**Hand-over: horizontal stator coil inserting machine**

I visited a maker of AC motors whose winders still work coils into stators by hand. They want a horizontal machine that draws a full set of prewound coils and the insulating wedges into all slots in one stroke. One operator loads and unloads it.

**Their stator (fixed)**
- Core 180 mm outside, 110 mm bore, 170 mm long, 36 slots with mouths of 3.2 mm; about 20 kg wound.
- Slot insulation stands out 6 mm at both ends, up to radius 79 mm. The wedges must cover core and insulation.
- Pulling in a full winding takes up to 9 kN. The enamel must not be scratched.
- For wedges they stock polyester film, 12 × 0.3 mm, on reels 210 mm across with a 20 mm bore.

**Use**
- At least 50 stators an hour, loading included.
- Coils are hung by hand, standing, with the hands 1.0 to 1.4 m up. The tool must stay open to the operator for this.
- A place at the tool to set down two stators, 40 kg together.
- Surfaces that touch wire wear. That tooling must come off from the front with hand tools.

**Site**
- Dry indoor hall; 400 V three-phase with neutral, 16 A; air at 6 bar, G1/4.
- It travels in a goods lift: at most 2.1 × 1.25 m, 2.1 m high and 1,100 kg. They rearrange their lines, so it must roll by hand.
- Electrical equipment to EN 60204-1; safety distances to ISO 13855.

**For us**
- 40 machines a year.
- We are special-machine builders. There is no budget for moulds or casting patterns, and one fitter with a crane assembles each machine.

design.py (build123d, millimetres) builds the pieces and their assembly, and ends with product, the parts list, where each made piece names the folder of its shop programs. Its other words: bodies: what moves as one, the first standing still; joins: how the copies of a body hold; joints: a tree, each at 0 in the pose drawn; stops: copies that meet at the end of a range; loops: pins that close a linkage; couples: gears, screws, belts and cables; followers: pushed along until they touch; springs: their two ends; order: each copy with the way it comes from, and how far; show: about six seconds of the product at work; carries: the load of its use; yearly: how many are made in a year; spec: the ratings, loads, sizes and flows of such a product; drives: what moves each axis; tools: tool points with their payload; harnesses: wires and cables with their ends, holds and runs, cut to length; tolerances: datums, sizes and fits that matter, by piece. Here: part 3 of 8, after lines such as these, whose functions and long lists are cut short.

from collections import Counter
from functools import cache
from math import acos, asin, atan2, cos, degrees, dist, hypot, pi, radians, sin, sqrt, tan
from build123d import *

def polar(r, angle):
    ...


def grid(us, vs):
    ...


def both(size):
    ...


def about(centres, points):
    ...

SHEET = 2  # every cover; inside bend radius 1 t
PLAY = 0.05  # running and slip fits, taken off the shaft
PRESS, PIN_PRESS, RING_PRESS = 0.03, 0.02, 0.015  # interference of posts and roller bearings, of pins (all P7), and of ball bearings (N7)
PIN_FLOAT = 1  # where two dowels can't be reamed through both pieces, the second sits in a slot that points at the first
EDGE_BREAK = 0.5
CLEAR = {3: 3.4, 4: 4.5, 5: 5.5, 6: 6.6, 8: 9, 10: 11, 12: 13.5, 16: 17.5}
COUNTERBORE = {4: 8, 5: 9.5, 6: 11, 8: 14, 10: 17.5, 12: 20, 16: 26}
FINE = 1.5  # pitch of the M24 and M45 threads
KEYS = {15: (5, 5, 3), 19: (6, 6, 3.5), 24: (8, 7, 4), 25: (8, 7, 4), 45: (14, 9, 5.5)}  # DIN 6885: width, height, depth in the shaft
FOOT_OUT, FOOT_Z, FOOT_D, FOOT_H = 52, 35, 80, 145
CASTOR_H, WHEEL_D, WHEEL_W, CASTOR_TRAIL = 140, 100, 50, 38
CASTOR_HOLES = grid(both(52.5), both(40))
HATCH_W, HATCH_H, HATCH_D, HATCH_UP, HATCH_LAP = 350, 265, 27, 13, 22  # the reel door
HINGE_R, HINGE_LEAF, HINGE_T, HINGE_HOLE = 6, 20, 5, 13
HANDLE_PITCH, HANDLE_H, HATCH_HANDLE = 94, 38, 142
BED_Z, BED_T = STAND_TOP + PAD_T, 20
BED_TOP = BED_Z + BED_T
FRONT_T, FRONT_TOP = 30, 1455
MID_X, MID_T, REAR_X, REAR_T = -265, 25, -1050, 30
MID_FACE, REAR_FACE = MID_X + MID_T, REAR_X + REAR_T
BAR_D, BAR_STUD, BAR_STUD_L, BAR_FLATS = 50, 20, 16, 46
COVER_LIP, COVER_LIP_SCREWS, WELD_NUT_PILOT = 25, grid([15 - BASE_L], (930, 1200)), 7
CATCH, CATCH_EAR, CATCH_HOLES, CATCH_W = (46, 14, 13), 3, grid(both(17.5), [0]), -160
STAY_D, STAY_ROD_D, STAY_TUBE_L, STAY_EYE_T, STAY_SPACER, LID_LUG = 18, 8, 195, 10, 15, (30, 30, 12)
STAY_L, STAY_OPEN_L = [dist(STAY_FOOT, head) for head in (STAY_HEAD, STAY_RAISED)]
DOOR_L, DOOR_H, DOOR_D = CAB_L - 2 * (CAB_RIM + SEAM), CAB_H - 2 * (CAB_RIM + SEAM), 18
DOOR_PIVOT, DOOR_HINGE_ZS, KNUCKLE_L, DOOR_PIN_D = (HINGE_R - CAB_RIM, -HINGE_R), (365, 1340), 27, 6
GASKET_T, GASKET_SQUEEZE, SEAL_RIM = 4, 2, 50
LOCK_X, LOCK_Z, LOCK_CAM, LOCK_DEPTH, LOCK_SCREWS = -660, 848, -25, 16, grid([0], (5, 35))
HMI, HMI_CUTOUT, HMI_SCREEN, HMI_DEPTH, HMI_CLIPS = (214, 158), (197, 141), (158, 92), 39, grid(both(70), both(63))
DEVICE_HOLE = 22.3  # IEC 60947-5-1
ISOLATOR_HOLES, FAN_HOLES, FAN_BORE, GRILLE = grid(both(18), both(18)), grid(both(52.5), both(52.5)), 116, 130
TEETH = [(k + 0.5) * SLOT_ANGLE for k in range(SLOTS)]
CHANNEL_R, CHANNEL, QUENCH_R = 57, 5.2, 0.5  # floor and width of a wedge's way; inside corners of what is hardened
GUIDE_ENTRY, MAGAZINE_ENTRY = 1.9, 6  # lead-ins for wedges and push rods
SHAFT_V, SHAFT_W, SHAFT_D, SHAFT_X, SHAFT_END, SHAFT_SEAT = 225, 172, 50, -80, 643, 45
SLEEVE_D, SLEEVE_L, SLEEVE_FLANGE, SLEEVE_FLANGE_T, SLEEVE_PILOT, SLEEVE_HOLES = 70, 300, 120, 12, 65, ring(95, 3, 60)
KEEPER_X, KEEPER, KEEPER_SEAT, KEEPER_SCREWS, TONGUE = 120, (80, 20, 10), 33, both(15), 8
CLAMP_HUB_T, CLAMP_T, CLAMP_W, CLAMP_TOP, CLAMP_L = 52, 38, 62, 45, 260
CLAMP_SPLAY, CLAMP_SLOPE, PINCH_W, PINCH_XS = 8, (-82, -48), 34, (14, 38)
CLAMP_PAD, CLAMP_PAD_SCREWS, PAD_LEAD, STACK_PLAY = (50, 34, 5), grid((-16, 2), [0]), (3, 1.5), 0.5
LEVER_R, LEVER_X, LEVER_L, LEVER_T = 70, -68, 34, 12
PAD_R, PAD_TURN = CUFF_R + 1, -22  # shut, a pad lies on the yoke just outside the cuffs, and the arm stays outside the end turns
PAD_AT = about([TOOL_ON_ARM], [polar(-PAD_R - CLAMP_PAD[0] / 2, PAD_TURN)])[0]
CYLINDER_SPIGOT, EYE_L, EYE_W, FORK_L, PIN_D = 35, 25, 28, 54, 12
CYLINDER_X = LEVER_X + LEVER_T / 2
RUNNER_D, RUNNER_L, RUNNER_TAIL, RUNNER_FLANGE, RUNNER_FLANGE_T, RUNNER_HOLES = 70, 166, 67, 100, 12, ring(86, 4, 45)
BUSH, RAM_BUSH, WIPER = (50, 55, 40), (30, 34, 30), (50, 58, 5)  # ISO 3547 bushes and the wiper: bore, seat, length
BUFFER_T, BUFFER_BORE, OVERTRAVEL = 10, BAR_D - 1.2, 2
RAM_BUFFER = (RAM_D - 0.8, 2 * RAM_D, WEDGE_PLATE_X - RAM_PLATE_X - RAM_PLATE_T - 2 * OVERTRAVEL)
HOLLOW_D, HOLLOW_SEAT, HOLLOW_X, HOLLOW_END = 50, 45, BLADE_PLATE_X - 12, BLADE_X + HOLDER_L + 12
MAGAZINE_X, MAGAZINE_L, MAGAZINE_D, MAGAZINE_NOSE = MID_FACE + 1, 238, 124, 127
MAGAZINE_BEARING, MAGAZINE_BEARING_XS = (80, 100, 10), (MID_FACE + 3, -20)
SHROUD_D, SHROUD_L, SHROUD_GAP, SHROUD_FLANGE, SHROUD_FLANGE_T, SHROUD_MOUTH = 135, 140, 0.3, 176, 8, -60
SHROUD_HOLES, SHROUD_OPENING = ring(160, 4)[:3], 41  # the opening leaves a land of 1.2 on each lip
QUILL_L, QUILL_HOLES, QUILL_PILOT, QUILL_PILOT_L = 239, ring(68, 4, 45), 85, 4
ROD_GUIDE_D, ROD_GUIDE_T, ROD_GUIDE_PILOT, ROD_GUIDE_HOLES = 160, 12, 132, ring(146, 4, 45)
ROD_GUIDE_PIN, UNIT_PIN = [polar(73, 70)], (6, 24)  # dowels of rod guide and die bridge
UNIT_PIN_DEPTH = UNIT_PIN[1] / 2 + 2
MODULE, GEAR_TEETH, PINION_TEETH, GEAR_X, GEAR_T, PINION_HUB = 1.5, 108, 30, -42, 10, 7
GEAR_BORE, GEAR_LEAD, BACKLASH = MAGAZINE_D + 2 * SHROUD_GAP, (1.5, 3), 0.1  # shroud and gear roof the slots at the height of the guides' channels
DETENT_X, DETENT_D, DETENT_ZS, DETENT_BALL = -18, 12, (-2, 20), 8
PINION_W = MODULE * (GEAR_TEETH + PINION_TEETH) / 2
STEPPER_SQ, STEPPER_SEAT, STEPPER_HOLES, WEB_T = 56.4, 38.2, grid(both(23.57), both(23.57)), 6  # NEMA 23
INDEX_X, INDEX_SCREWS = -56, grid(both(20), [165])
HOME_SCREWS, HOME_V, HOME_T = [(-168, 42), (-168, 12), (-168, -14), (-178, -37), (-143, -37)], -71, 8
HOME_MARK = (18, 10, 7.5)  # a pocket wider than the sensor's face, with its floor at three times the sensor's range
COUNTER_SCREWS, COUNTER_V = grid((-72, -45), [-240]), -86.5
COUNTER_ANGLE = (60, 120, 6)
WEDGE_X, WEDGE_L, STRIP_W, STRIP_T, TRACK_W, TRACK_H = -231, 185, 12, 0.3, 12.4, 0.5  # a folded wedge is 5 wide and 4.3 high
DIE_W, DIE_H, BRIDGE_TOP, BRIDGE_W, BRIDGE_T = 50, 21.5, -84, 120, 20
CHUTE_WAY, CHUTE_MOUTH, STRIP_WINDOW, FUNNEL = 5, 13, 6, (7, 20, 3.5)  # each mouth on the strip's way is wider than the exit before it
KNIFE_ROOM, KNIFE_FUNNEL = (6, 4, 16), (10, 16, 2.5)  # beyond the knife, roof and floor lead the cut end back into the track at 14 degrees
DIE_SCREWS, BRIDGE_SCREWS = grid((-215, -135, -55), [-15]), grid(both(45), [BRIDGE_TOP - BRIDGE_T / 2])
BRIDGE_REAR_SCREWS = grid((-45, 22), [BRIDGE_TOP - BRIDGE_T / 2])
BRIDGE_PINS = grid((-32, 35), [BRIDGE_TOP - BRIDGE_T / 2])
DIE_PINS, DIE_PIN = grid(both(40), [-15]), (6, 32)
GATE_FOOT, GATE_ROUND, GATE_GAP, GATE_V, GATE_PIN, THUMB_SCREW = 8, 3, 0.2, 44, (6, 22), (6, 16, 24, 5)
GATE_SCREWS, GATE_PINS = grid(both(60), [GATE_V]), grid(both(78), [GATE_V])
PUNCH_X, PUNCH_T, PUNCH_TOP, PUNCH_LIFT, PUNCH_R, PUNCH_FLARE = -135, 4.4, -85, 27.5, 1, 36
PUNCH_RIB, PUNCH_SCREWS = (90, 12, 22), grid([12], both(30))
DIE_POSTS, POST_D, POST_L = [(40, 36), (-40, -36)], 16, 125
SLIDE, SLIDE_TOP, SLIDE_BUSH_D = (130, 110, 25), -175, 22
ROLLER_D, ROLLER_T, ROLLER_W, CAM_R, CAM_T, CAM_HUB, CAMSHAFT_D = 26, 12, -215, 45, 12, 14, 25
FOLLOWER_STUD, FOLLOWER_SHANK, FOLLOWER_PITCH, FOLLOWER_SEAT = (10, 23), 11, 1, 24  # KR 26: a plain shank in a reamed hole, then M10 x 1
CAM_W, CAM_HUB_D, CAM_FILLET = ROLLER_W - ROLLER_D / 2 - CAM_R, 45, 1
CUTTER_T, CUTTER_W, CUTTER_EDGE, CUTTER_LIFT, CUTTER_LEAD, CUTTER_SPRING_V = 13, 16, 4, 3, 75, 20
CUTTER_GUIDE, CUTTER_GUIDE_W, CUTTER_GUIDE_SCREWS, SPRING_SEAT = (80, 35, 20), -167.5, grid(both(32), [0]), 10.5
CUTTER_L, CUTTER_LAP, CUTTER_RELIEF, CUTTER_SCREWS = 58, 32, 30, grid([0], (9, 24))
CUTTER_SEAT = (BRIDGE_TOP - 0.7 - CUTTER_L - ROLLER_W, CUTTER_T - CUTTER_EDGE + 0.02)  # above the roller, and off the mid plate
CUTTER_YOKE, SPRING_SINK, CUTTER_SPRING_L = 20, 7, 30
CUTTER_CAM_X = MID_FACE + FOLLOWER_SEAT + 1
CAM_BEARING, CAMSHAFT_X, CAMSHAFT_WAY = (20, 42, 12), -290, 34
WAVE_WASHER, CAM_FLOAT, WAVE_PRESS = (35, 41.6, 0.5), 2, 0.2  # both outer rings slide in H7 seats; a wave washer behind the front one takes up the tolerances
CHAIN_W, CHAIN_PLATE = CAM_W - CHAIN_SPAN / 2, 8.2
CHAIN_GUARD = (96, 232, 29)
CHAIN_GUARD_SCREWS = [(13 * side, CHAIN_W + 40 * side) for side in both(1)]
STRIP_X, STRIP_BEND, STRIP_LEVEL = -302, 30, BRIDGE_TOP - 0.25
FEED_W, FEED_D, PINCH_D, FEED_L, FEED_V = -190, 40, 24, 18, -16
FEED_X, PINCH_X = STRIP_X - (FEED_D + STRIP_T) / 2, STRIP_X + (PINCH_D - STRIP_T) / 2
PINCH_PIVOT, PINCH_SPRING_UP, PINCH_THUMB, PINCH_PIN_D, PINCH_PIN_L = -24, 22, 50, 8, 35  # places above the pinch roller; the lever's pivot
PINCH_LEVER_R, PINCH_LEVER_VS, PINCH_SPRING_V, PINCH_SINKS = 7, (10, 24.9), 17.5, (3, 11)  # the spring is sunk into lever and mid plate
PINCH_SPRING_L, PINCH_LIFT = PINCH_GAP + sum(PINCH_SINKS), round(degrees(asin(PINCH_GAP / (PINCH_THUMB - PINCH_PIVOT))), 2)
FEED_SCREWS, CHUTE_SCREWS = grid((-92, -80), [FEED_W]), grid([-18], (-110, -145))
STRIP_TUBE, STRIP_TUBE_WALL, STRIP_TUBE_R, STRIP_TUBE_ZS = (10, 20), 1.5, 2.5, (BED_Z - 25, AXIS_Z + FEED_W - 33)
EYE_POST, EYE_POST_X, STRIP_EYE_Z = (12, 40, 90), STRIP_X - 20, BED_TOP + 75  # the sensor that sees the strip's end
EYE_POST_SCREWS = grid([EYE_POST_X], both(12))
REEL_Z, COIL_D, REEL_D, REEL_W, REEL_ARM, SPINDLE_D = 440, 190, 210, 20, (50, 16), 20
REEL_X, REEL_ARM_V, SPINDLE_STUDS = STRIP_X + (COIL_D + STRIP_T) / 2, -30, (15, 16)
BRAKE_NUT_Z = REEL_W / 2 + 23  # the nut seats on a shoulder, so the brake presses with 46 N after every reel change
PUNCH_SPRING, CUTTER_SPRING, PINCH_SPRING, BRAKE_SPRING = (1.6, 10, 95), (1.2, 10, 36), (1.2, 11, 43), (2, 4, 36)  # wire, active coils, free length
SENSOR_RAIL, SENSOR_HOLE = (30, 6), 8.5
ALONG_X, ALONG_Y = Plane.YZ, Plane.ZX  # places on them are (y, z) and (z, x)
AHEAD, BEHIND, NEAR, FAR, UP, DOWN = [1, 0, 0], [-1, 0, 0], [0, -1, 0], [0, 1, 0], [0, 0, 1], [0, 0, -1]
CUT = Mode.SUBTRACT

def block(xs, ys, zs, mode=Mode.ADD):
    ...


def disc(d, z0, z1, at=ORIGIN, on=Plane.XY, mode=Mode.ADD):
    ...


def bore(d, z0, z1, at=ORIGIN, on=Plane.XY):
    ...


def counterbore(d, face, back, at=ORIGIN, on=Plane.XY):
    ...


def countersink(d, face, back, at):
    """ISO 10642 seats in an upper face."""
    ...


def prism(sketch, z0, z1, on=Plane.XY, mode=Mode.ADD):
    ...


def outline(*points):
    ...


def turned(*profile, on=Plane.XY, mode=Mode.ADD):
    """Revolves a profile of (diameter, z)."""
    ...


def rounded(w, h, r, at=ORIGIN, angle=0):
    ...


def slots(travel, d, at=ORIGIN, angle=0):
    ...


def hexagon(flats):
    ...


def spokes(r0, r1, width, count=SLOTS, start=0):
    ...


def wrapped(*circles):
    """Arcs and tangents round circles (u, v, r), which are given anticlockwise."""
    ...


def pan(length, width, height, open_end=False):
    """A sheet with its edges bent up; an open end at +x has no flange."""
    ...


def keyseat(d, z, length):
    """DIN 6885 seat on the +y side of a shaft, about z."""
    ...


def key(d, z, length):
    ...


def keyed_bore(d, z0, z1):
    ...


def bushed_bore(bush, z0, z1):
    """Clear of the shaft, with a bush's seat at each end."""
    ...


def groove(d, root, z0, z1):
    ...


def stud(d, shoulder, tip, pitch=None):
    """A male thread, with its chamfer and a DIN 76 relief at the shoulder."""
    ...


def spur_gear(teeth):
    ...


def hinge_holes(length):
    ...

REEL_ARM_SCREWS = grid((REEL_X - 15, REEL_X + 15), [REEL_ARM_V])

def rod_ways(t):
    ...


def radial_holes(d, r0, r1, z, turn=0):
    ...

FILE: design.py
# ======== Stator clamps
@cache
def make_clamp_sleeve():
    with BuildPart() as sleeve:
        back = 1 - FRONT_T
        turned((0, back), (SLEEVE_PILOT - 2, back), (SLEEVE_PILOT - PLAY, back + 2), (SLEEVE_PILOT - PLAY, 0), (SLEEVE_FLANGE, 0), (SLEEVE_FLANGE, SLEEVE_FLANGE_T - 1), (SLEEVE_FLANGE - 2, SLEEVE_FLANGE_T),
               (SLEEVE_D, SLEEVE_FLANGE_T), (SLEEVE_D, SLEEVE_L - 2), (SLEEVE_D - 4, SLEEVE_L), (0, SLEEVE_L))
        bushed_bore(BUSH, back, SLEEVE_L - WIPER[2])
        bore(WIPER[1], SLEEVE_L - WIPER[2], SLEEVE_L)
        countersink(10, SLEEVE_FLANGE_T, 0, SLEEVE_HOLES)
        block(both(SLEEVE_D), (KEEPER_SEAT, SLEEVE_D), (KEEPER_X - KEEPER[0] / 2 - 0.5, KEEPER_X + KEEPER[0] / 2 + 0.5), CUT)
        bore(6, 0, SLEEVE_D, [(KEEPER_X + x, 0) for x in KEEPER_SCREWS], ALONG_Y)
        bore(TONGUE, 0, SLEEVE_D, [(KEEPER_X, 0)], ALONG_Y)
    return sleeve.part


@cache
def make_shaft_keeper():
    """Its peg runs in the shaft's groove and keeps the shaft from sliding back."""
    with BuildPart() as keeper:
        prism(rounded(*KEEPER[:2], 4), 0, KEEPER[2])
        disc(TONGUE - PLAY, SHAFT_D / 2 - 2.5 - KEEPER_SEAT, 0)
        bore(CLEAR[6], 0, KEEPER[2], grid(KEEPER_SCREWS, [0]))
        bore(6, 2, KEEPER[2])
        bore(2.5, -KEEPER_SEAT, 2)  # grease to the bushes
    return keeper.part


@cache
def make_clamp_shaft():
    with BuildPart() as shaft:
        thread, shoulder, keeper, end = [x - SHAFT_X for x in (LEVER_X, LEVER_X + LEVER_L, KEEPER_X, SHAFT_END)]
        d = SHAFT_D - PLAY
        turned((0, thread), (SHAFT_SEAT - PLAY, thread), (SHAFT_SEAT - PLAY, shoulder), (d, shoulder), (d, end - 2), (d - 4, end), (8, end), (0, end - 4 / tan(radians(30))))
        stud(SHAFT_SEAT, thread, 0, FINE)
        groove(SHAFT_D, SHAFT_D - 6, keeper - TONGUE / 2 - 0.5, keeper + TONGUE / 2 + 0.1)
        keyseat(SHAFT_SEAT, (thread + shoulder) / 2, 28)
    return shaft.part


def clamp_arm():
    """The near arm: it hangs to -y, and +x is toward the tool."""
    half = CLAMP_W / 2
    prism(outline((-half, CLAMP_TOP - 3), (-half, -CLAMP_L), (half - 22, -CLAMP_L), (half, 32 - CLAMP_L), (half, CLAMP_TOP - 3), (half - 3, CLAMP_TOP), (3 - half, CLAMP_TOP)), 0, CLAMP_HUB_T)
    prism(outline((CLAMP_SLOPE[1], CLAMP_HUB_T), (CLAMP_SLOPE[0], CLAMP_T), (-CLAMP_L, CLAMP_T), (-CLAMP_L, CLAMP_HUB_T)), -half, half, ALONG_X, CUT)
    bore(SHAFT_D, 0, CLAMP_HUB_T)
    block(both(1), (0, CLAMP_TOP), (0, CLAMP_HUB_T), CUT)  # the slit that the pinch screws close
    counterbore(8, -half, 0, grid([PINCH_W], PINCH_XS), ALONG_X)
    bore(8, 0, half, grid([PINCH_W], PINCH_XS), ALONG_X)
    bore(4, 0, 12, about([PAD_AT], [polar(u, PAD_TURN) for u, _ in CLAMP_PAD_SCREWS]))


def make_near_clamp_arm():
    with BuildPart() as arm:
        clamp_arm()
    return arm.part


def make_far_clamp_arm():
    with BuildPart() as arm:
        clamp_arm()
        mirror(about=Plane.YZ, mode=Mode.REPLACE)
    return arm.part


@cache
def make_clamp_pad():
    """Its edge at +x leads the arm, and is bevelled to push home a stator that stands a little proud."""
    with BuildPart() as pad:
        (length, width, t), (run, drop) = CLAMP_PAD, PAD_LEAD
        prism(rounded(length, width, 4), 0, t)
        prism(outline((t, length / 2 - run), (t, length / 2), (t - drop, length / 2)), -width, width, ALONG_Y, CUT)
        countersink(4, t, 0, CLAMP_PAD_SCREWS)
    return pad.part


@cache
def make_clamp_lever():
    with BuildPart() as lever:
        prism(wrapped((0, 0, 24), (0, LEVER_R, 12)), 0, LEVER_T)
        disc(72, 0, LEVER_T)
        fillet(lever.edges().filter_by(Axis.Z).filter_by_position(Axis.Y, 10, 36), 9)
        disc(72, 0, LEVER_L)
        keyed_bore(SHAFT_SEAT, 0, LEVER_L)
        bore(PIN_D, 0, LEVER_T, [(0, LEVER_R)])
    return lever.part


STUD_L, STUD_FLATS, STUD_THREAD = -FRONT_T - CYLINDER_X - EYE_W / 2, 22, 16


@cache
def make_pivot_stud():
    with BuildPart() as pivot:
        prism(hexagon(STUD_FLATS), 0, STUD_L)
        stud(12, 0, -STUD_THREAD)
        disc(PIN_D - PLAY, STUD_L, STUD_L + EYE_W + 4)
        groove(PIN_D, 11.5, STUD_L + EYE_W, STUD_L + EYE_W + 1.1)  # DIN 471
    return pivot.part


# ======== Wedge magazine
def make_rod_guide():
    with BuildPart() as guide:
        disc(ROD_GUIDE_D, 0, ROD_GUIDE_T)
        disc(ROD_GUIDE_PILOT - PLAY, 0, MID_T)
        bore(HOLLOW_D + 2, 0, MID_T)
        bore(QUILL_PILOT, MID_T - QUILL_PILOT_L, MID_T)
        bore(UNIT_PIN[0], 0, ROD_GUIDE_T, ROD_GUIDE_PIN)
        rod_ways(MID_T)
        counterbore(5, 0, ROD_GUIDE_T, ROD_GUIDE_HOLES)
        counterbore(6, 0, MID_T, QUILL_HOLES)
    return guide.part


def make_quill():
    with BuildPart() as quill:
        d, _, width = MAGAZINE_BEARING
        rear, front = [x - MID_FACE for x in MAGAZINE_BEARING_XS]
        pilot, back = QUILL_PILOT - PIN_PRESS, -QUILL_PILOT_L
        turned((0, back), (pilot - 2 * EDGE_BREAK, back), (pilot, back + EDGE_BREAK), (pilot, rear), (d, rear), (d, rear + width + 2), (d - 1, rear + width + 4),
               (d - 1, front - 4), (d, front - 2), (d, QUILL_L - 1), (d - 2, QUILL_L), (0, QUILL_L))
        groove(d, 76.5, front + width, front + width + 2.65)  # DIN 471
        bushed_bore(BUSH, back, QUILL_L)
        bore(6, back, 16, QUILL_HOLES)
    return quill.part


def make_magazine():
    with BuildPart() as magazine:
        _, seat, width = MAGAZINE_BEARING
        rear, front = [x - MAGAZINE_X for x in MAGAZINE_BEARING_XS]
        disc(MAGAZINE_D, 0, MAGAZINE_L)
        disc(GEAR_BORE + 2 * PRESS, GEAR_X - MAGAZINE_X, MAGAZINE_L)  # the gear is pressed on from the rear
        disc(MAGAZINE_NOSE, GEAR_X + GEAR_T - MAGAZINE_X, MAGAZINE_L)
        bore(seat - 5, 0, MAGAZINE_L)
        bore(seat - RING_PRESS, 0, rear + width)
        bore(seat - RING_PRESS, front, MAGAZINE_L)
        prism(spokes(CHANNEL_R, MAGAZINE_NOSE / 2 + 1, CHANNEL), 0, MAGAZINE_L, mode=CUT)
        radial_holes(MAGAZINE_ENTRY, CHANNEL_R, MAGAZINE_D / 2 + 1, 0, -TEETH[0])
    return magazine.part


def make_magazine_shroud():
    """Keeps wedges and push rods in the magazine's slots; it is open toward the die."""
    with BuildPart() as shroud:
        inside = MAGAZINE_D + 2 * SHROUD_GAP
        turned((inside, 1), (inside + 2, 0), (SHROUD_FLANGE, 0), (SHROUD_FLANGE, SHROUD_FLANGE_T), (SHROUD_D, SHROUD_FLANGE_T), (SHROUD_D, SHROUD_L), (inside, SHROUD_L))
        block(both(SHROUD_FLANGE), (-SHROUD_FLANGE, SHROUD_MOUTH), (0, SHROUD_L), CUT)
        block(both(SHROUD_OPENING / 2), (-SHROUD_FLANGE, 0), (0, SHROUD_L), CUT)
        bore(CLEAR[5], 0, SHROUD_FLANGE_T, SHROUD_HOLES)
    return shroud.part


def home_mark():
    length, width, _ = HOME_MARK
    return slots(length - width, width, [(HOME_V, 0)], 90)


def make_index_gear():
    with BuildPart() as gear:
        prism(spur_gear(GEAR_TEETH), 0, GEAR_T)
        turned((0, 0), (GEAR_BORE + 2 * GEAR_LEAD[0], 0), (GEAR_BORE, GEAR_LEAD[1]), (GEAR_BORE, GEAR_T), (0, GEAR_T), mode=CUT)  # leads the wedges' tips down
        prism(home_mark(), 0, HOME_MARK[2], mode=CUT)
    return gear.part


def make_index_pinion():
    with BuildPart() as pinion:
        prism(spur_gear(PINION_TEETH), 0, GEAR_T)
        disc(20, -PINION_HUB, 0)
        bore(8, -PINION_HUB, GEAR_T)
        bore(4, 0, 10, [(-PINION_HUB / 2, 0)], ALONG_Y)
    return pinion.part


def stepper_seat(on=Plane.XY):
    """NEMA 23 mount in a web."""
    bore(STEPPER_SEAT, 0, WEB_T, on=on)
    bore(5, 0, WEB_T, STEPPER_HOLES, on)


def make_index_bracket():
    with BuildPart() as bracket:
        depth, top = -FRONT_T - INDEX_X, INDEX_SCREWS[0][1] - PINION_W + 12
        block(both(32), (-31, top), (0, WEB_T))
        block(both(32), (34, top), (0, depth))
        stepper_seat()
        bore(8, 0, depth, [(v, w - PINION_W) for v, w in INDEX_SCREWS])
    return bracket.part


def make_home_bracket():
    with BuildPart() as bracket:
        depth = INDEX_X + FRONT_T
        block((-188, -88), (-47, 52), (-HOME_T, 0))
        block((-96, -88), both(12), (depth, 0))
        block((-96, HOME_V + 7), both(12), (depth, depth + SENSOR_RAIL[1]))
        bore(6, -HOME_T, 0, HOME_SCREWS)
        bore(SENSOR_HOLE, depth, 0, [(HOME_V, 0)])
    return bracket.part


# ======== Wedge maker; die, bridge, punch and slide lie as in the machine, with x = 0 at the punch's middle
WEDGE_XS = (WEDGE_X - PUNCH_X, WEDGE_X + WEDGE_L - PUNCH_X)
BRIDGE_XS = (MID_FACE - PUNCH_X, -FRONT_T - PUNCH_X)
DIE_HOLES, DIE_END = [(x - PUNCH_X, v) for x, v in DIE_SCREWS], WEDGE_XS[1] + 3
KNIFE_END = WEDGE_XS[0] + CUTTER_EDGE + PLAY


def die_lead():
    """What is cut off the die's rear end to lead the strip into its track."""
    length, _, height = FUNNEL
    return outline((height, BRIDGE_XS[0]), (-height, BRIDGE_XS[0]), (-height, BRIDGE_XS[0] + 2 * length))


def die_ways():
    """The slot that folds the wedge, and the room over the knife with its ramp."""
    half, knife, (length, height, ramp) = CHANNEL / 2, WEDGE_XS[0], KNIFE_ROOM
    prism(outline((-half - 2, 0), (half + 2, 0), (half, 3), (half, DIE_H), (-half, DIE_H), (-half, 3)), knife, DIE_END, ALONG_X, CUT)
    prism(outline((0, knife), (height, knife), (height, knife + length), (0, knife + length + ramp)), *both(CUTTER_W / 2 + 0.5), ALONG_Y, CUT)


def die_pin_slot():
    return slots(PIN_FLOAT, DIE_PIN[0], DIE_PINS[1:])


def make_forming_die():
    """The near jaw; its arm across the track is the fixed knife."""
    with BuildPart() as die:
        block((BRIDGE_XS[0] + 0.5, DIE_END), both(DIE_W / 2), (0, DIE_H))
        block((WEDGE_XS[0], DIE_END), (0, DIE_W), (0, DIE_H), CUT)
        prism(die_lead(), -DIE_W, DIE_W, ALONG_Y, CUT)
        die_ways()
        bore(5, 0, 15, DIE_HOLES)
        bore(DIE_PIN[0], 0, DIE_H, DIE_PINS[:1])
        prism(die_pin_slot(), 0, DIE_H, mode=CUT)
    return die.part


def make_die_gate():
    """The far jaw. With its two thumb screws out it tips off its pins and is drawn aside: track and slot lie open, and the knife stays set."""
    with BuildPart() as gate:
        xs = (WEDGE_XS[0] + GATE_GAP, DIE_END)
        block(xs, (0, BRIDGE_W / 2), (0, GATE_FOOT))
        block(xs, (0, DIE_W / 2), (0, DIE_H))
        fillet(gate.edges().filter_by(Axis.X).sort_by_distance((0, DIE_W / 2, GATE_FOOT))[0], GATE_ROUND)
        die_ways()
        bore(CLEAR[THUMB_SCREW[0]], 0, GATE_FOOT, GATE_SCREWS)
        bore(GATE_PIN[0] + PLAY, 0, GATE_FOOT, GATE_PINS)
    return gate.part


def track_funnel(start, length, width, depth):
    mouths = ((start, width, TRACK_H + depth), (start + length, TRACK_W, TRACK_H))
    loft([ALONG_X.offset(x) * outline((-w / 2, -h), (w / 2, -h), (w / 2, 1), (-w / 2, 1)) for x, w, h in mouths], ruled=True, mode=CUT)


def make_die_bridge():
    with BuildPart() as bridge:
        block(BRIDGE_XS, both(BRIDGE_W / 2), (-BRIDGE_T, 0))
        block(BRIDGE_XS, both(TRACK_W / 2), (-TRACK_H, 0), CUT)  # the strip's track
        track_funnel(BRIDGE_XS[0], *FUNNEL)
        track_funnel(KNIFE_END, *KNIFE_FUNNEL)
        block(WEDGE_XS, both(PUNCH_T / 2 + PLAY), (-BRIDGE_T, 0), CUT)
        block((WEDGE_XS[0], KNIFE_END), both(CUTTER_W / 2 + PLAY), (-BRIDGE_T, 0), CUT)
        bore(POST_D, -BRIDGE_T, 0, DIE_POSTS)
        counterbore(5, -BRIDGE_T, 0, DIE_HOLES)
        for x, depth in zip(BRIDGE_XS, both(UNIT_PIN_DEPTH)):
            bore(UNIT_PIN[0] - PIN_PRESS, x, x - depth, [(v, -BRIDGE_T / 2) for v, _ in BRIDGE_PINS], ALONG_X)
        bore(DIE_PIN[0] - PIN_PRESS, -BRIDGE_T, 0, DIE_PINS + GATE_PINS)
        bore(THUMB_SCREW[0], -BRIDGE_T, 0, GATE_SCREWS)
        bore(8, BRIDGE_XS[0], BRIDGE_XS[0] + 18, [(v, -BRIDGE_T / 2) for v, _ in BRIDGE_REAR_SCREWS], ALONG_X)
        bore(8, BRIDGE_XS[1] - 18, BRIDGE_XS[1], [(v, -BRIDGE_T / 2) for v, _ in BRIDGE_SCREWS], ALONG_X)
    return bridge.part


@cache
def make_die_post():
    with BuildPart() as post:
        d, head = POST_D - PLAY, POST_D + PRESS
        turned((0, -POST_L), (d - 2, -POST_L), (d, 2 - POST_L), (d, -BRIDGE_T), (head, -BRIDGE_T), (head, -2), (head - 1, 0), (0, 0))
    return post.part


def punch_blank(below=0, above=0):
    """The punch's outline, with stock under its seat and over its working edge."""
    with BuildPart() as blank:
        height, rear, front, half = PUNCH_TOP - SLIDE_TOP + above, WEDGE_XS[0] + CUTTER_EDGE + 0.5, WEDGE_XS[1] - 0.5, SLIDE[0] / 2
        prism(outline((-below, -half), (PUNCH_FLARE, rear), (height, rear), (height, front), (PUNCH_FLARE, front), (-below, half)), -PUNCH_T / 2, PUNCH_T / 2, ALONG_Y)
    return blank.part


def make_wedge_punch():
    """A flat blade that stands on the slide and is screwed to its rib."""
    blank = punch_blank()
    with BuildPart() as punch:
        add(blank)
        fillet(punch.edges().group_by(Axis.Z)[-1].filter_by(Axis.X), PUNCH_R)
        bore(CLEAR[6], -PUNCH_T, PUNCH_T, PUNCH_SCREWS, ALONG_Y)
    return punch.part


def make_punch_slide():
    with BuildPart() as slide:
        length, width, t = SLIDE
        lug, roller = -ROLLER_T / 2 - 1, ROLLER_W - SLIDE_TOP
        prism(rounded(length, width, 8), -t, 0)
        block((lug - FOLLOWER_SEAT, lug), both(14), (roller - 10, -t))
        bore(FOLLOWER_STUD[0], lug - FOLLOWER_SEAT, lug, [(0, roller)], ALONG_X)
        bore(SLIDE_BUSH_D, -t, 0, DIE_POSTS)
        block(both(PUNCH_RIB[0] / 2), (PUNCH_T / 2, PUNCH_T / 2 + PUNCH_RIB[1]), (0, PUNCH_RIB[2]))
        bore(6, 0, width / 2, PUNCH_SCREWS, ALONG_Y)
    return slide.part

def make_cutter_slide():
    """Its origin is on its roller's axis, in the face that slides on the mid plate.

    With guide and roller unscrewed it drops behind its cam until the knife is out of the bridge, and leaves sideways.
    """
    with BuildPart() as slide:
        step, seat = CUTTER_SEAT
        block(both(CUTTER_W / 2), (0, step + CUTTER_LAP), (PLAY, CUTTER_T))
        block(both(CUTTER_SPRING_V + 8), both(CUTTER_YOKE / 2), (PLAY, CUTTER_T))
        fillet(slide.edges().filter_by(Axis.Z).group_by(Axis.Y)[1].sort_by(Axis.X)[1:-1], 5.5)
        block(both(CUTTER_W), (step, step + CUTTER_LAP), (seat, CUTTER_T), CUT)
        bore(4, 0, seat, about([(0, step)], CUTTER_SCREWS))
        disc(CUTTER_YOKE - 2, CUTTER_T, FOLLOWER_SEAT)
        bore(FOLLOWER_STUD[0], 0, FOLLOWER_SEAT)
        bore(SPRING_SEAT, SPRING_SINK, CUTTER_YOKE / 2, grid([CUTTER_T / 2], both(CUTTER_SPRING_V)), ALONG_Y)
    return slide.part


def make_strip_cutter():
    """Its lower end bears on the slide's step."""
    with BuildPart() as cutter:
        heel = CUTTER_L - CUTTER_EDGE * tan(radians(CUTTER_RELIEF))
        prism(outline((0, 0), (CUTTER_L, 0), (heel, CUTTER_EDGE), (0, CUTTER_EDGE)), -CUTTER_W / 2, CUTTER_W / 2, ALONG_X)
        countersink(4, CUTTER_EDGE, 0, CUTTER_SCREWS)
    return cutter.part


def make_cutter_guide():
    with BuildPart() as guide:
        width, height, t = CUTTER_GUIDE
        block(both(width / 2), both(height / 2), (0, t))
        block(both(CUTTER_W / 2 + PLAY), both(height), (0, CUTTER_T + PLAY), CUT)
        counterbore(6, t, 0, CUTTER_GUIDE_SCREWS)
        bore(SPRING_SEAT, -height / 2, SPRING_SINK - height / 2, grid([CUTTER_T / 2], both(CUTTER_SPRING_V)), ALONG_Y)
    return guide.part


def make_camshaft():
    with BuildPart() as shaft:
        journal, _, width = CAM_BEARING
        rear, front = MID_FACE - CAMSHAFT_X, -FRONT_T - CAMSHAFT_X
        d = CAMSHAFT_D - 0.02
        turned((0, 0), (14.98, 0), (14.98, 24), (journal, 24), (journal, rear), (d, rear), (d, front), (journal, front), (journal, front + width), (0, front + width))
        keyseat(15, 12, 18)
        for x in (CUTTER_CAM_X, PUNCH_X - CAM_T / 2):
            keyseat(CAMSHAFT_D, x + (CAM_T + CAM_HUB) / 2 - CAMSHAFT_X, 22)
    return shaft.part


def cam_keyway():
    width, height, depth = KEYS[CAMSHAFT_D]
    reach = CAMSHAFT_D / 2 + height - depth + QUENCH_R
    return rounded(width, reach, QUENCH_R, [(0, reach / 2)])


def cam(lift, nose_r, angle):
    """A tangent cam that dwells on its base circle."""
    with BuildPart() as part:
        prism(wrapped((0, 0, CAM_R), (*polar(CAM_R + lift - nose_r, angle), nose_r)), 0, CAM_T)
        disc(CAM_HUB_D, 0, CAM_T + CAM_HUB)
        fillet(part.edges().filter_by(GeomType.CIRCLE).sort_by_distance((0, 0, CAM_T))[0], CAM_FILLET)
        bore(CAMSHAFT_D, 0, CAM_T + CAM_HUB)
        prism(cam_keyway(), 0, CAM_T + CAM_HUB, mode=CUT)
        bore(6, 0, CAM_HUB_D / 2 + 1, [(0, CAM_T + CAM_HUB / 2)], ALONG_X)
    return part.part


def make_punch_cam():
    return cam(PUNCH_LIFT, 30, -90)


def make_cutter_cam():
    return cam(CUTTER_LIFT, 20, CUTTER_LEAD - 90)


def make_chain_guard():
    """It also keeps the chain's oil off the strip."""
    with BuildPart() as guard:
        pan(*CHAIN_GUARD)
        bore(CLEAR[4], 0, SHEET, about([(0, -CHAIN_W)], CHAIN_GUARD_SCREWS))
    return guard.part


def make_counter_bracket():
    with BuildPart() as bracket:
        foot, leg, t = COUNTER_ANGLE
        prism(outline((0, 0), (leg, 0), (leg, t), (t, t), (t, foot), (0, foot)), -43, 12, ALONG_Y)
        bore(6, 0, t, [(v - COUNTER_V, CAM_W - w) for v, w in COUNTER_SCREWS])
        bore(SENSOR_HOLE, 0, t, [(0, -FRONT_T - PUNCH_X)], ALONG_X)
    return bracket.part


def make_feed_bracket():
    """Its origin is on the feed motor's face; x is up, y along the tool."""
    with BuildPart() as bracket:
        wall = MID_X - FEED_X
        block(both(31), (-31, wall), (0, WEB_T))
        block(both(31), (wall - 12, wall), (FEED_SCREWS[0][0] - FEED_V - 10, 0))
        fillet(bracket.edges().filter_by(Axis.X).sort_by_distance((0, wall - 12, 0))[0], 8.5)
        stepper_seat()
        bore(6, -WEB_T, WEB_T, [(PINCH_PIVOT, PINCH_X - FEED_X)])
        bore(CLEAR[6], wall - 12, wall, [(v - FEED_V, 0) for v, _ in FEED_SCREWS], ALONG_Y)
    return bracket.part


def make_feed_roller():
    with BuildPart() as roller:
        disc(FEED_D, -FEED_L / 2, FEED_L / 2)
        chamfer(roller.edges().filter_by(GeomType.CIRCLE), 0.5)
        bore(8, -FEED_L, FEED_L)
        bore(4, 0, FEED_D, on=ALONG_Y)
        bore(CLEAR[4], 12, FEED_D, on=ALONG_Y)
    return roller.part


def make_pinch_lever():
    """Its spring presses the pinch roller onto the strip; a thumb on its top opens the nip. The origin is the roller's middle, x is up."""
    with BuildPart() as lever:
        hub, pivot = (FEED_V + WEB_T + PLAY, PINCH_LEVER_VS[1]), [(PINCH_PIVOT, 0)]
        prism(slots(PINCH_THUMB - PINCH_PIVOT, 2 * PINCH_LEVER_R, [((PINCH_THUMB + PINCH_PIVOT) / 2, 0)]), *hub)
        block((PINCH_PIVOT + PINCH_LEVER_R, PINCH_THUMB + PINCH_LEVER_R), both(PINCH_LEVER_R), (hub[0], PINCH_LEVER_VS[0]), CUT)
        bore(PINCH_PIN_D, *hub, pivot)
        bore(PINCH_PIN_D - PIN_PRESS, *hub)
        bore(SPRING_SEAT, PINCH_LEVER_R - PINCH_SINKS[0], PINCH_LEVER_R, [(PINCH_SPRING_V, PINCH_SPRING_UP)], ALONG_Y)
    return lever.part


def strip_way(t, down, ahead):
    """The strip's way as a band t thick, in (up, ahead) from the corner that it rounds."""
    with BuildSketch() as sketch:
        with BuildLine():
            for half in both(t / 2):
                FilletPolyline((-down, -half), (half, -half), (half, ahead), radius=STRIP_BEND + half)
            Line((-down, -t / 2), (-down, t / 2))
            Line((-t / 2, ahead), (t / 2, ahead))
        make_face()
    return sketch.sketch


def make_strip_chute():
    with BuildPart() as chute:
        wall = MID_X - STRIP_X
        block((-8, wall), (-26, STRIP_W / 2 + 1), (-70, 6))
        mouth = outline((-70, -CHUTE_MOUTH / 2), (-55, -CHUTE_WAY / 2), (-55, CHUTE_WAY / 2), (-70, CHUTE_MOUTH / 2))
        for way in (strip_way(CHUTE_WAY, 71, wall + 1), mouth):
            prism(way, -TRACK_W / 2, STRIP_W, ALONG_Y, CUT)
        counterbore(5, -8, wall, [(v, w - STRIP_LEVEL) for v, w in CHUTE_SCREWS], ALONG_X)
    return chute.part


def make_strip_tube():
    """A new strip is pushed up it from the reel door until the feed roller takes it."""
    with BuildPart() as tube:
        low, high = STRIP_TUBE_ZS
        prism(rounded(*STRIP_TUBE, STRIP_TUBE_R), 0, high - low)
        prism(rounded(*[side - 2 * STRIP_TUBE_WALL for side in STRIP_TUBE], STRIP_TUBE_R - STRIP_TUBE_WALL), 0, high - low, mode=CUT)
        bore(8, *both(STRIP_TUBE[0]), [(0, STRIP_EYE_Z - low)], ALONG_X)  # the sensor looks through here
    return tube.part


def make_sensor_post():
    with BuildPart() as post:
        t, width, height = EYE_POST
        block(both(t / 2), both(width / 2), (0, height))
        bore(SENSOR_HOLE, -t, t, [(0, STRIP_EYE_Z - BED_TOP)], ALONG_X)
        bore(5, 0, 14, [(0, v) for _, v in EYE_POST_SCREWS])
    return post.part


def make_reel_arm():
    with BuildPart() as arm:
        width, t = REEL_ARM
        height = BED_Z - REEL_Z
        block(both(width / 2), both(t / 2), (-width / 2, height))
        bore(12, -t, t, on=ALONG_Y)
        bore(8, height - 20, height, [(x - REEL_X, 0) for x, _ in REEL_ARM_SCREWS])
    return arm.part


def make_reel_spindle():
    """z = 0 is the middle of the reel."""
    with BuildPart() as spindle:
        root, neck = REEL_ARM_V + REEL_ARM[1] / 2, BRAKE_NUT_Z
        disc(40, root, -REEL_W / 2)  # the brake face
        disc(SPINDLE_D - 0.2, root, neck)
        stud(12, root, root - SPINDLE_STUDS[0])
        stud(12, neck, neck + SPINDLE_STUDS[1])
        bore(6, 8, 20, [(0, (root - REEL_W / 2) / 2)], ALONG_X)  # for a tommy bar
    return spindle.part


@cache
def collar(inside, outside, length):
    """Bushes, washers, buffers and coil springs, along z from 0."""
    with BuildPart() as part:
        disc(outside, 0, length)
        bore(inside, 0, length)
    return part.part


def make_buffer():
    return collar(BUFFER_BORE, RUNNER_D, BUFFER_T)


def make_ram_buffer():
    """If the wedge servo trips, the ram takes the wedge carriage along on it."""
    return collar(*RAM_BUFFER)


def make_thrust_washer():
    return collar(SHAFT_D + 0.2, 85, -FRONT_T - LEVER_X - LEVER_L - 0.1)


def coil_spring(spring, outside, fitted):
    return collar(outside - 2 * spring[0], outside, fitted)


def make_punch_spring():
    return coil_spring(PUNCH_SPRING, 22, BRIDGE_TOP - BRIDGE_T - SLIDE_TOP)


def make_cutter_spring():
    return coil_spring(CUTTER_SPRING, SPRING_SEAT - 0.5, CUTTER_SPRING_L)


def make_pinch_spring():
    return coil_spring(PINCH_SPRING, SPRING_SEAT - 0.5, PINCH_SPRING_L)


def make_brake_spring():
    return coil_spring(BRAKE_SPRING, 26, 20)


# ======== Standard parts
CAP_HEADS = {3: (5.5, 2.5), 4: (7, 3), 5: (8.5, 4), 6: (10, 5), 8: (13, 6), 10: (16, 8), 12: (18, 10), 16: (24, 14)}  # head, socket
BUTTON_HEADS = {4: (7.6, 2.5), 5: (9.5, 3), 6: (10.5, 4), 8: (14, 5), 10: (17.5, 6)}
CAP, BUTTON, SUNK, GRUB = "ISO4762", "ISO7380", "ISO10642", "ISO4026"


@cache
def make_screw(standard, d, length):
    with BuildPart() as screw:
        shank = [(0, -length), (d - 1, -length), (d, 0.5 - length)]
        if standard == CAP:
            (head, socket), top = CAP_HEADS[d], d
            turned(*shank, (d, 0), (head, 0), (head, 0.9 * d), (head - 0.2 * d, d), (0, d))
        elif standard == BUTTON:
            (head, socket), top = BUTTON_HEADS[d], 0.55 * d
            turned(*shank, (d, 0), (head, 0), (head, 0.15 * top), (0.8 * head, 0.65 * top), (0.5 * head, top), (0, top))
        elif standard == SUNK:
            socket, top = BUTTON_HEADS[d][1], 0
            turned(*shank, (d, -0.62 * d), (2.24 * d, 0), (0, 0))
        else:
            socket, top = d / 2, 0
            turned(*shank, (d, 0), (0, 0))
        prism(hexagon(socket), top - 0.45 * d, top, mode=CUT)
    return screw.part


@cache
def make_nut(d, flats, height):
    with BuildPart() as nut:
        prism(hexagon(flats), 0, height)
        bore(d, 0, height)
    return nut.part


def make_brake_nut():
    with BuildPart() as nut:  # DIN 467
        turned((12, 0), (40, 0), (40, 8), (22, 8), (22, 10), (12, 10))
    return nut.part


def make_thumb_screw():
    with BuildPart() as screw:  # DIN 653
        d, length, head, height = THUMB_SCREW
        turned((0, -length), (d - 1, -length), (d, 0.5 - length), (d, 0), (head, 0), (head, height - 0.5), (head - 1, height), (0, height))
    return screw.part


def make_wave_washer():
    inside, outside, t = WAVE_WASHER
    rise = (CAM_FLOAT + WAVE_PRESS - t) / 2
    rims = [Edge.make_spline([(*polar(d / 2, a), rise * (1 + cos(radians(3 * a)))) for a in range(0, 360, 10)], periodic=True) for d in (inside, outside)]
    with BuildPart() as washer:
        extrude(Face.make_surface_from_curves(*rims), amount=t, dir=UP)
    return washer.part


def make_weld_nut():
    with BuildPart() as nut:  # DIN 929
        prism(hexagon(10), 0, 4)
        disc(WELD_NUT_PILOT - 0.1, -0.7, 0)
        bore(5, -1, 4)
    return nut.part


@cache
def make_lock_nut(d, outside, height):
    with BuildPart() as nut:
        disc(outside, 0, height)
        bore(d, 0, height)
        prism(spokes(outside / 2 - 2.5, outside, 5, 4), 0, height, mode=CUT)
    return nut.part


@cache
def make_circlip(root, outside, t):
    with BuildPart() as clip:
        disc(outside, 0, t)
        bore(root, 0, t)
        block((0, outside), both(root / 12), (0, t), CUT)
    return clip.part


@cache
def make_key(d, length):
    """Drawn about its shaft's axis."""
    with BuildPart() as part:
        key(d, 0, length)
    return part.part


@cache
def make_dowel(d, length):
    with BuildPart() as dowel:
        disc(d, 0, length)
    return dowel.part


def make_pull_dowel(d, length):
    with BuildPart() as dowel:  # ISO 8735
        disc(d, 0, length)
        bore(d / 2, 0, 10)
    return dowel.part


@cache
def make_shoulder_screw(length, thread_l=11):
    with BuildPart() as pin:  # ISO 7379
        d, top = PINCH_PIN_D - PLAY, length + 5.5
        turned((0, -thread_l), (6, -thread_l), (6, 0), (d, 0), (d, length), (13, length), (13, top), (0, top))
        prism(hexagon(4), top - 3.5, top, mode=CUT)
    return pin.part


def make_detent_body():
    """A ball plunger; its origin is the ball's middle."""
    with BuildPart() as body:
        disc(DETENT_D, *DETENT_ZS)
        bore(DETENT_BALL + 0.1, DETENT_ZS[0], DETENT_BALL / 2 + 2)
        block(both(1), both(DETENT_D), (DETENT_ZS[1] - 2, DETENT_ZS[1]), CUT)
    return body.part


def make_detent_ball():
    with BuildPart() as ball:
        Sphere(DETENT_BALL / 2)
    return ball.part


@cache
def make_grease_nipple():
    with BuildPart() as nipple:  # DIN 71412 A
        turned((0, -5), (6, -5), (6, 3), (4.5, 4), (4.5, 6), (6.5, 7.5), (4, 10), (0, 10))
        prism(hexagon(7), 0, 3)
    return nipple.part


def make_inner_ring(d, outside, width):
    return collar(d, d + 0.32 * (outside - d), width)


def make_outer_ring(d, outside, width):
    return collar(d + 0.32 * (outside - d) + 0.1, outside, width)


def make_stop_collar():
    with BuildPart() as stop:
        disc(78, 0, 19)
        bore(BAR_D - PLAY, 0, 19)
        block(both(1), (0, 39), (0, 19), CUT)
        disc(8, -10, 10, [(32, 9.5)], ALONG_X)  # its screw
    return stop.part


@cache
def make_clevis_pin():
    with BuildPart() as pin:
        disc(PIN_D - PLAY, -16, 12)
        disc(18, 12, 15)
        groove(PIN_D, 11.5, -13.1, -12)
    return pin.part


# ======== Bought units: wheels, feet and fittings
@cache
def make_castor_plate():
    with BuildPart() as plate:
        prism(rounded(135, 110, 10), -5, 0)
        bore(CLEAR[10], -5, 0, CASTOR_HOLES)
        turned((0, -5), (76, -5), (70, -12), (16, -12), (16, -25.2), (26, -25.2), (26, -29), (0, -29))
    return plate.part


CASTOR_AXLE = (WHEEL_D / 2 - CASTOR_H, -CASTOR_TRAIL)


@cache
def make_castor_fork():
    with BuildPart() as fork:
        half = WHEEL_W / 2 + 3
        prism(wrapped((*CASTOR_AXLE, 16), (-24, -38, 4), (-24, 34, 4)), -half - 5, half + 5, ALONG_Y)
        block(both(WHEEL_D), both(half), (-CASTOR_H, -25), CUT)
        disc(76, -20, -12.1)
        bore(16.2, -26, 0)
        disc(12, -half, half, [CASTOR_AXLE], ALONG_Y)
        for side in both(1):
            prism(Pos(*CASTOR_AXLE) * hexagon(18), side * (half + 5), side * (half + 13), ALONG_Y)
    return fork.part


@cache
def make_castor_wheel():
    with BuildPart() as wheel:
        disc(WHEEL_D, -WHEEL_W / 2, WHEEL_W / 2, [CASTOR_AXLE], ALONG_Y)
        fillet(wheel.edges().filter_by(GeomType.CIRCLE), 10)
        for side in both(1):
            bore(66, side * (WHEEL_W / 2 - 6), side * WHEEL_W, [CASTOR_AXLE], ALONG_Y)
        disc(32, -WHEEL_W / 2 - 2.8, WHEEL_W / 2 + 2.8, [CASTOR_AXLE], ALONG_Y)
        bore(12.2, -WHEEL_W, WHEEL_W, [CASTOR_AXLE], ALONG_Y)
    return wheel.part


@cache
def make_levelling_foot():
    with BuildPart() as foot:
        turned((0, 0), (FOOT_D, 0), (FOOT_D, 14), (28, 24), (0, 24))
        fillet(foot.edges().filter_by(GeomType.CIRCLE).sort_by(Axis.Z)[1], 12)
        prism(hexagon(24), 24, 42)
        turned((0, 42), (16, 42), (16, FOOT_H - 2), (12, FOOT_H), (0, FOOT_H))
    return foot.part


@cache
def make_hinge_leaf(length, fixed):
    """The pin lies along y; the leaf reaches to +x and seats on z = -HINGE_R."""
    with BuildPart() as leaf:
        block((0, HINGE_LEAF), both(length / 2), (-HINGE_R, HINGE_T - HINGE_R))
        fillet(leaf.edges().filter_by(Axis.Z).group_by(Axis.X)[-1], 4)
        disc(2 * HINGE_R, -length / 2, length / 2, on=ALONG_Y)
        for span in [both(length / 4)] if fixed else [(length / 4 - 0.1, length), (0.1 - length / 4, -length)]:
            block(both(HINGE_R + 0.3), span, both(HINGE_R), CUT)
        disc(5 if fixed else 5.1, -length / 2, length / 2, on=ALONG_Y, mode=Mode.ADD if fixed else CUT)
        countersink(4, HINGE_T - HINGE_R, -HINGE_R, hinge_holes(length))
    return leaf.part


@cache
def make_knuckle(on_door):
    """The door's knuckle stands on the frame's, with play for the weld's draw."""
    with BuildPart() as knuckle:
        span, lug = ((0, KNUCKLE_L), (-18, -4)) if on_door else ((-KNUCKLE_L, 0), (2, 10))
        disc(2 * HINGE_R - 0.5, *span)
        block(lug, (2, HINGE_R), (span[0] + 1, span[1] - 1))
        bore(DOOR_PIN_D + 0.25 * on_door, *span)
    return knuckle.part


@cache
def make_door_hinge_pin():
    with BuildPart() as pin:
        tip = -KNUCKLE_L - 6
        turned((0, tip), (DOOR_PIN_D - 2, tip), (DOOR_PIN_D, tip + 2), (DOOR_PIN_D, KNUCKLE_L), (11, KNUCKLE_L), (11, KNUCKLE_L + 2), (6, KNUCKLE_L + 5), (0, KNUCKLE_L + 5))
    return pin.part


@cache
def make_handle():
    with BuildPart() as handle:
        foot = HANDLE_PITCH / 2
        prism(outline((0, -foot - 14), (HANDLE_H, 2 - foot), (HANDLE_H, foot - 2), (0, foot + 14), (0, foot - 10), (HANDLE_H - 9, foot - 16), (HANDLE_H - 9, 16 - foot), (0, 10 - foot)), -11, 11, ALONG_Y)
        fillet(handle.edges().filter_by(Axis.Y).filter_by_position(Axis.Z, 1, HANDLE_H), 8)
        bore(6, 0, 12, grid(both(foot), [0]))
    return handle.part


STAY_GLAND = STAY_TUBE_L - 20
STAY_PISTON = STAY_GLAND + STAY_L - STAY_OPEN_L


def stay_eye(x):
    disc(STAY_D, *both(STAY_EYE_T / 2 - 0.1), [(0, x)], ALONG_Y)
    bore(PINCH_PIN_D + PLAY, -STAY_D, STAY_D, [(0, x)], ALONG_Y)


def make_gas_spring_tube():
    """Along x from its eye."""
    with BuildPart() as tube:
        disc(STAY_ROD_D, 0, 20, on=ALONG_X)
        disc(STAY_D, 20, STAY_TUBE_L, on=ALONG_X)
        bore(STAY_D - 2, 25, STAY_GLAND, on=ALONG_X)
        bore(STAY_ROD_D + 0.1, STAY_GLAND, STAY_TUBE_L, on=ALONG_X)
        stay_eye(0)
    return tube.part


def make_gas_spring_rod():
    with BuildPart() as rod:
        disc(STAY_D - 2.1, STAY_PISTON - 10, STAY_PISTON, on=ALONG_X)
        disc(STAY_ROD_D, STAY_PISTON, STAY_L, on=ALONG_X)
        stay_eye(STAY_L)
    return rod.part


def make_door_magnet():
    with BuildPart() as magnet:
        disc(13, 0, HATCH_D - SHEET)
        disc(4, -6, 0)
    return magnet.part


def make_jam_catch():
    """Its poles face +y."""
    with BuildPart() as catch:
        length, width, height = CATCH
        prism(rounded(length, width - 2, 3), 0, CATCH_EAR)
        block(both(length / 4), both(width / 2), (0, height))
        bore(CLEAR[3], 0, CATCH_EAR, CATCH_HOLES)
    return catch.part


def make_lock_case():
    with BuildPart() as case:
        prism(rounded(30, 112, 5), 0, 4)
        prism(rounded(23.6, 99.6, 2), -LOCK_DEPTH, 0)
        bore(4, -LOCK_DEPTH, 10 - LOCK_DEPTH, LOCK_SCREWS)
        prism(rounded(18, 56, 3, [(0, 20)]), -4, 4, mode=CUT)  # finger recess
        bore(16.1, -LOCK_DEPTH, 4, [(0, LOCK_CAM)])
    return case.part


def make_lock_bracket():
    with BuildPart() as bracket:
        block(both(17), (-5, 45), (-LOCK_DEPTH - SHEET, -SHEET))
        block(both(15), (-5, 45), (-LOCK_DEPTH, 0), CUT)
        bore(CLEAR[4], -LOCK_DEPTH - SHEET, 0, LOCK_SCREWS)
    return bracket.part


def make_lock_lever():
    with BuildPart() as lever:
        disc(16, -DOOR_D - GASKET_T - SHEET, 4.1)
        prism(wrapped((0, 0, 11), (0, 34, 7)), 4.1, 8)
        block(both(4), both(4), (-DOOR_D - GASKET_T - SHEET - 3, 0))
        bore(5, -DOOR_D - 9, -DOOR_D + 1)
    return lever.part


def make_lock_tongue():
    with BuildPart() as tongue:
        prism(slots(32, 18, [(-16, 0)]), -3, 0)
        chamfer(tongue.edges().group_by(Axis.Z)[-1], 2.5)  # draws the door onto its gasket
        block(both(4), both(4), (-3, 0), CUT)
    return tongue.part


# ======== Bought units: controls; a panel's face is z = 0
def barrel():
    """The collar and thread of a 22 mm device."""
    turned((0, -14), (22, -14), (22, 0), (29.5, 0), (29.5, 8), (27, 10), (0, 10))


@cache
def make_mushroom_button():
    with BuildPart() as button:
        turned((0, 10), (26, 10), (30, 22), (40, 24), (40, 31), (30, 34), (0, 35))
        barrel()
    return button.part


@cache
def make_flush_button():
    with BuildPart() as button:
        barrel()
        turned((22, 8), (23.5, 8), (23.5, 10), (22, 10), mode=CUT)
    return button.part


def make_power_lamp():
    with BuildPart() as lamp:
        disc(27, 10, 19)
        fillet(lamp.edges().sort_by(Axis.Z)[-1], 7)
        barrel()
    return lamp.part


def make_legend_plate():
    with BuildPart() as plate:
        prism(rounded(36, 46, 2, [(0, 6)]), 0, 1)
        bore(DEVICE_HOLE, 0, 1)
    return plate.part


@cache
def make_contact_block():
    with BuildPart() as contacts:
        disc(29, -14, 0)
        block(both(18), both(12), (-44, -14))
        bore(22, -13, 0)
    return contacts.part


def make_touch_panel():
    with BuildPart() as panel:
        prism(rounded(*HMI, 4), 0, 6)
        chamfer(panel.edges().group_by(Axis.Z)[-1], 1.5)
        block(both(HMI_CUTOUT[0] / 2 - 0.5), both(HMI_CUTOUT[1] / 2 - 0.5), (-HMI_DEPTH, 0))
        bore(4, -HMI_DEPTH, 10 - HMI_DEPTH, HMI_CLIPS)
        prism(rounded(HMI_SCREEN[0] + 18, HMI_SCREEN[1] + 18, 2, [(0, 6)]), 5.5, 6, mode=CUT)
        prism(rounded(*HMI_SCREEN, 1, [(0, 6)]), 4, 6, mode=CUT)
    return panel.part


def make_panel_glass():
    with BuildPart() as screen:
        prism(rounded(*HMI_SCREEN, 1, [(0, 6)]), 4, 5.2)
    return screen.part


@cache
def make_panel_clip():
    """Its screw draws the panel's bezel against the sheet."""
    with BuildPart() as clip:
        block(both(7), (-6, 14), (-3, 0))
        block(both(7), (9, 14), (0, HMI_DEPTH - SHEET))
        bore(CLEAR[4], -3, 0)
    return clip.part


def make_isolator_body():
    with BuildPart() as body:
        block(both(26), both(34), (-62, -SHEET))
        bore(4, -14, 0, ISOLATOR_HOLES)
    return body.part


def make_isolator_frame():
    with BuildPart() as frame:
        prism(rounded(66, 66, 5), 0, 11)
        bore(CLEAR[4], 0, 11, ISOLATOR_HOLES)
        bore(COUNTERBORE[4], 4, 11, ISOLATOR_HOLES)
        bore(10.1, 0, 11)
    return frame.part


def make_isolator_plate():
    with BuildPart() as plate:
        prism(rounded(60, 60, 4), 11, 13)
        bore(10.1, 11, 13)
    return plate.part


def make_isolator_knob():
    with BuildPart() as knob:
        turned((0, -SHEET), (10, -SHEET), (10, 13.1), (46, 13.1), (42, 25), (0, 25))
        prism(wrapped((-17, 0, 8), (27, 0, 5)), 25, 46)
        block((-22, 4), both(2.5), (46, 48))  # the padlock slide, and its eye
        bore(6, -10, 10, [(38, -8)], ALONG_Y)
    return knob.part


@cache
def make_fan_grille():
    with BuildPart() as grille:
        prism(rounded(GRILLE, GRILLE, 6), 0, 9)
        for d in range(24, FAN_BORE, 16):
            turned((d, 3), (d + 11, 3), (d + 11, 9), (d, 9), mode=CUT)  # the filter mat lies behind the rings
        prism(spokes(10, FAN_BORE / 2 + 1, 4, 8), 3, 9)
        countersink(4, 9, 0, FAN_HOLES)
    return grille.part


def make_fan_frame():
    with BuildPart() as frame:
        prism(rounded(120, 120, 6), -25, 0)
        bore(FAN_BORE, -25, 0)
        bore(4.3, -25, 0, FAN_HOLES)
        prism(spokes(15, FAN_BORE / 2 + 1, 5, 4), -25, -22)
        disc(42, -25, -22)
        disc(8, -22, -6)
        for d in range(54, FAN_BORE - 5, 16):  # finger guard
            turned((d, -25), (d + 4, -25), (d + 4, -23), (d, -23))
    return frame.part
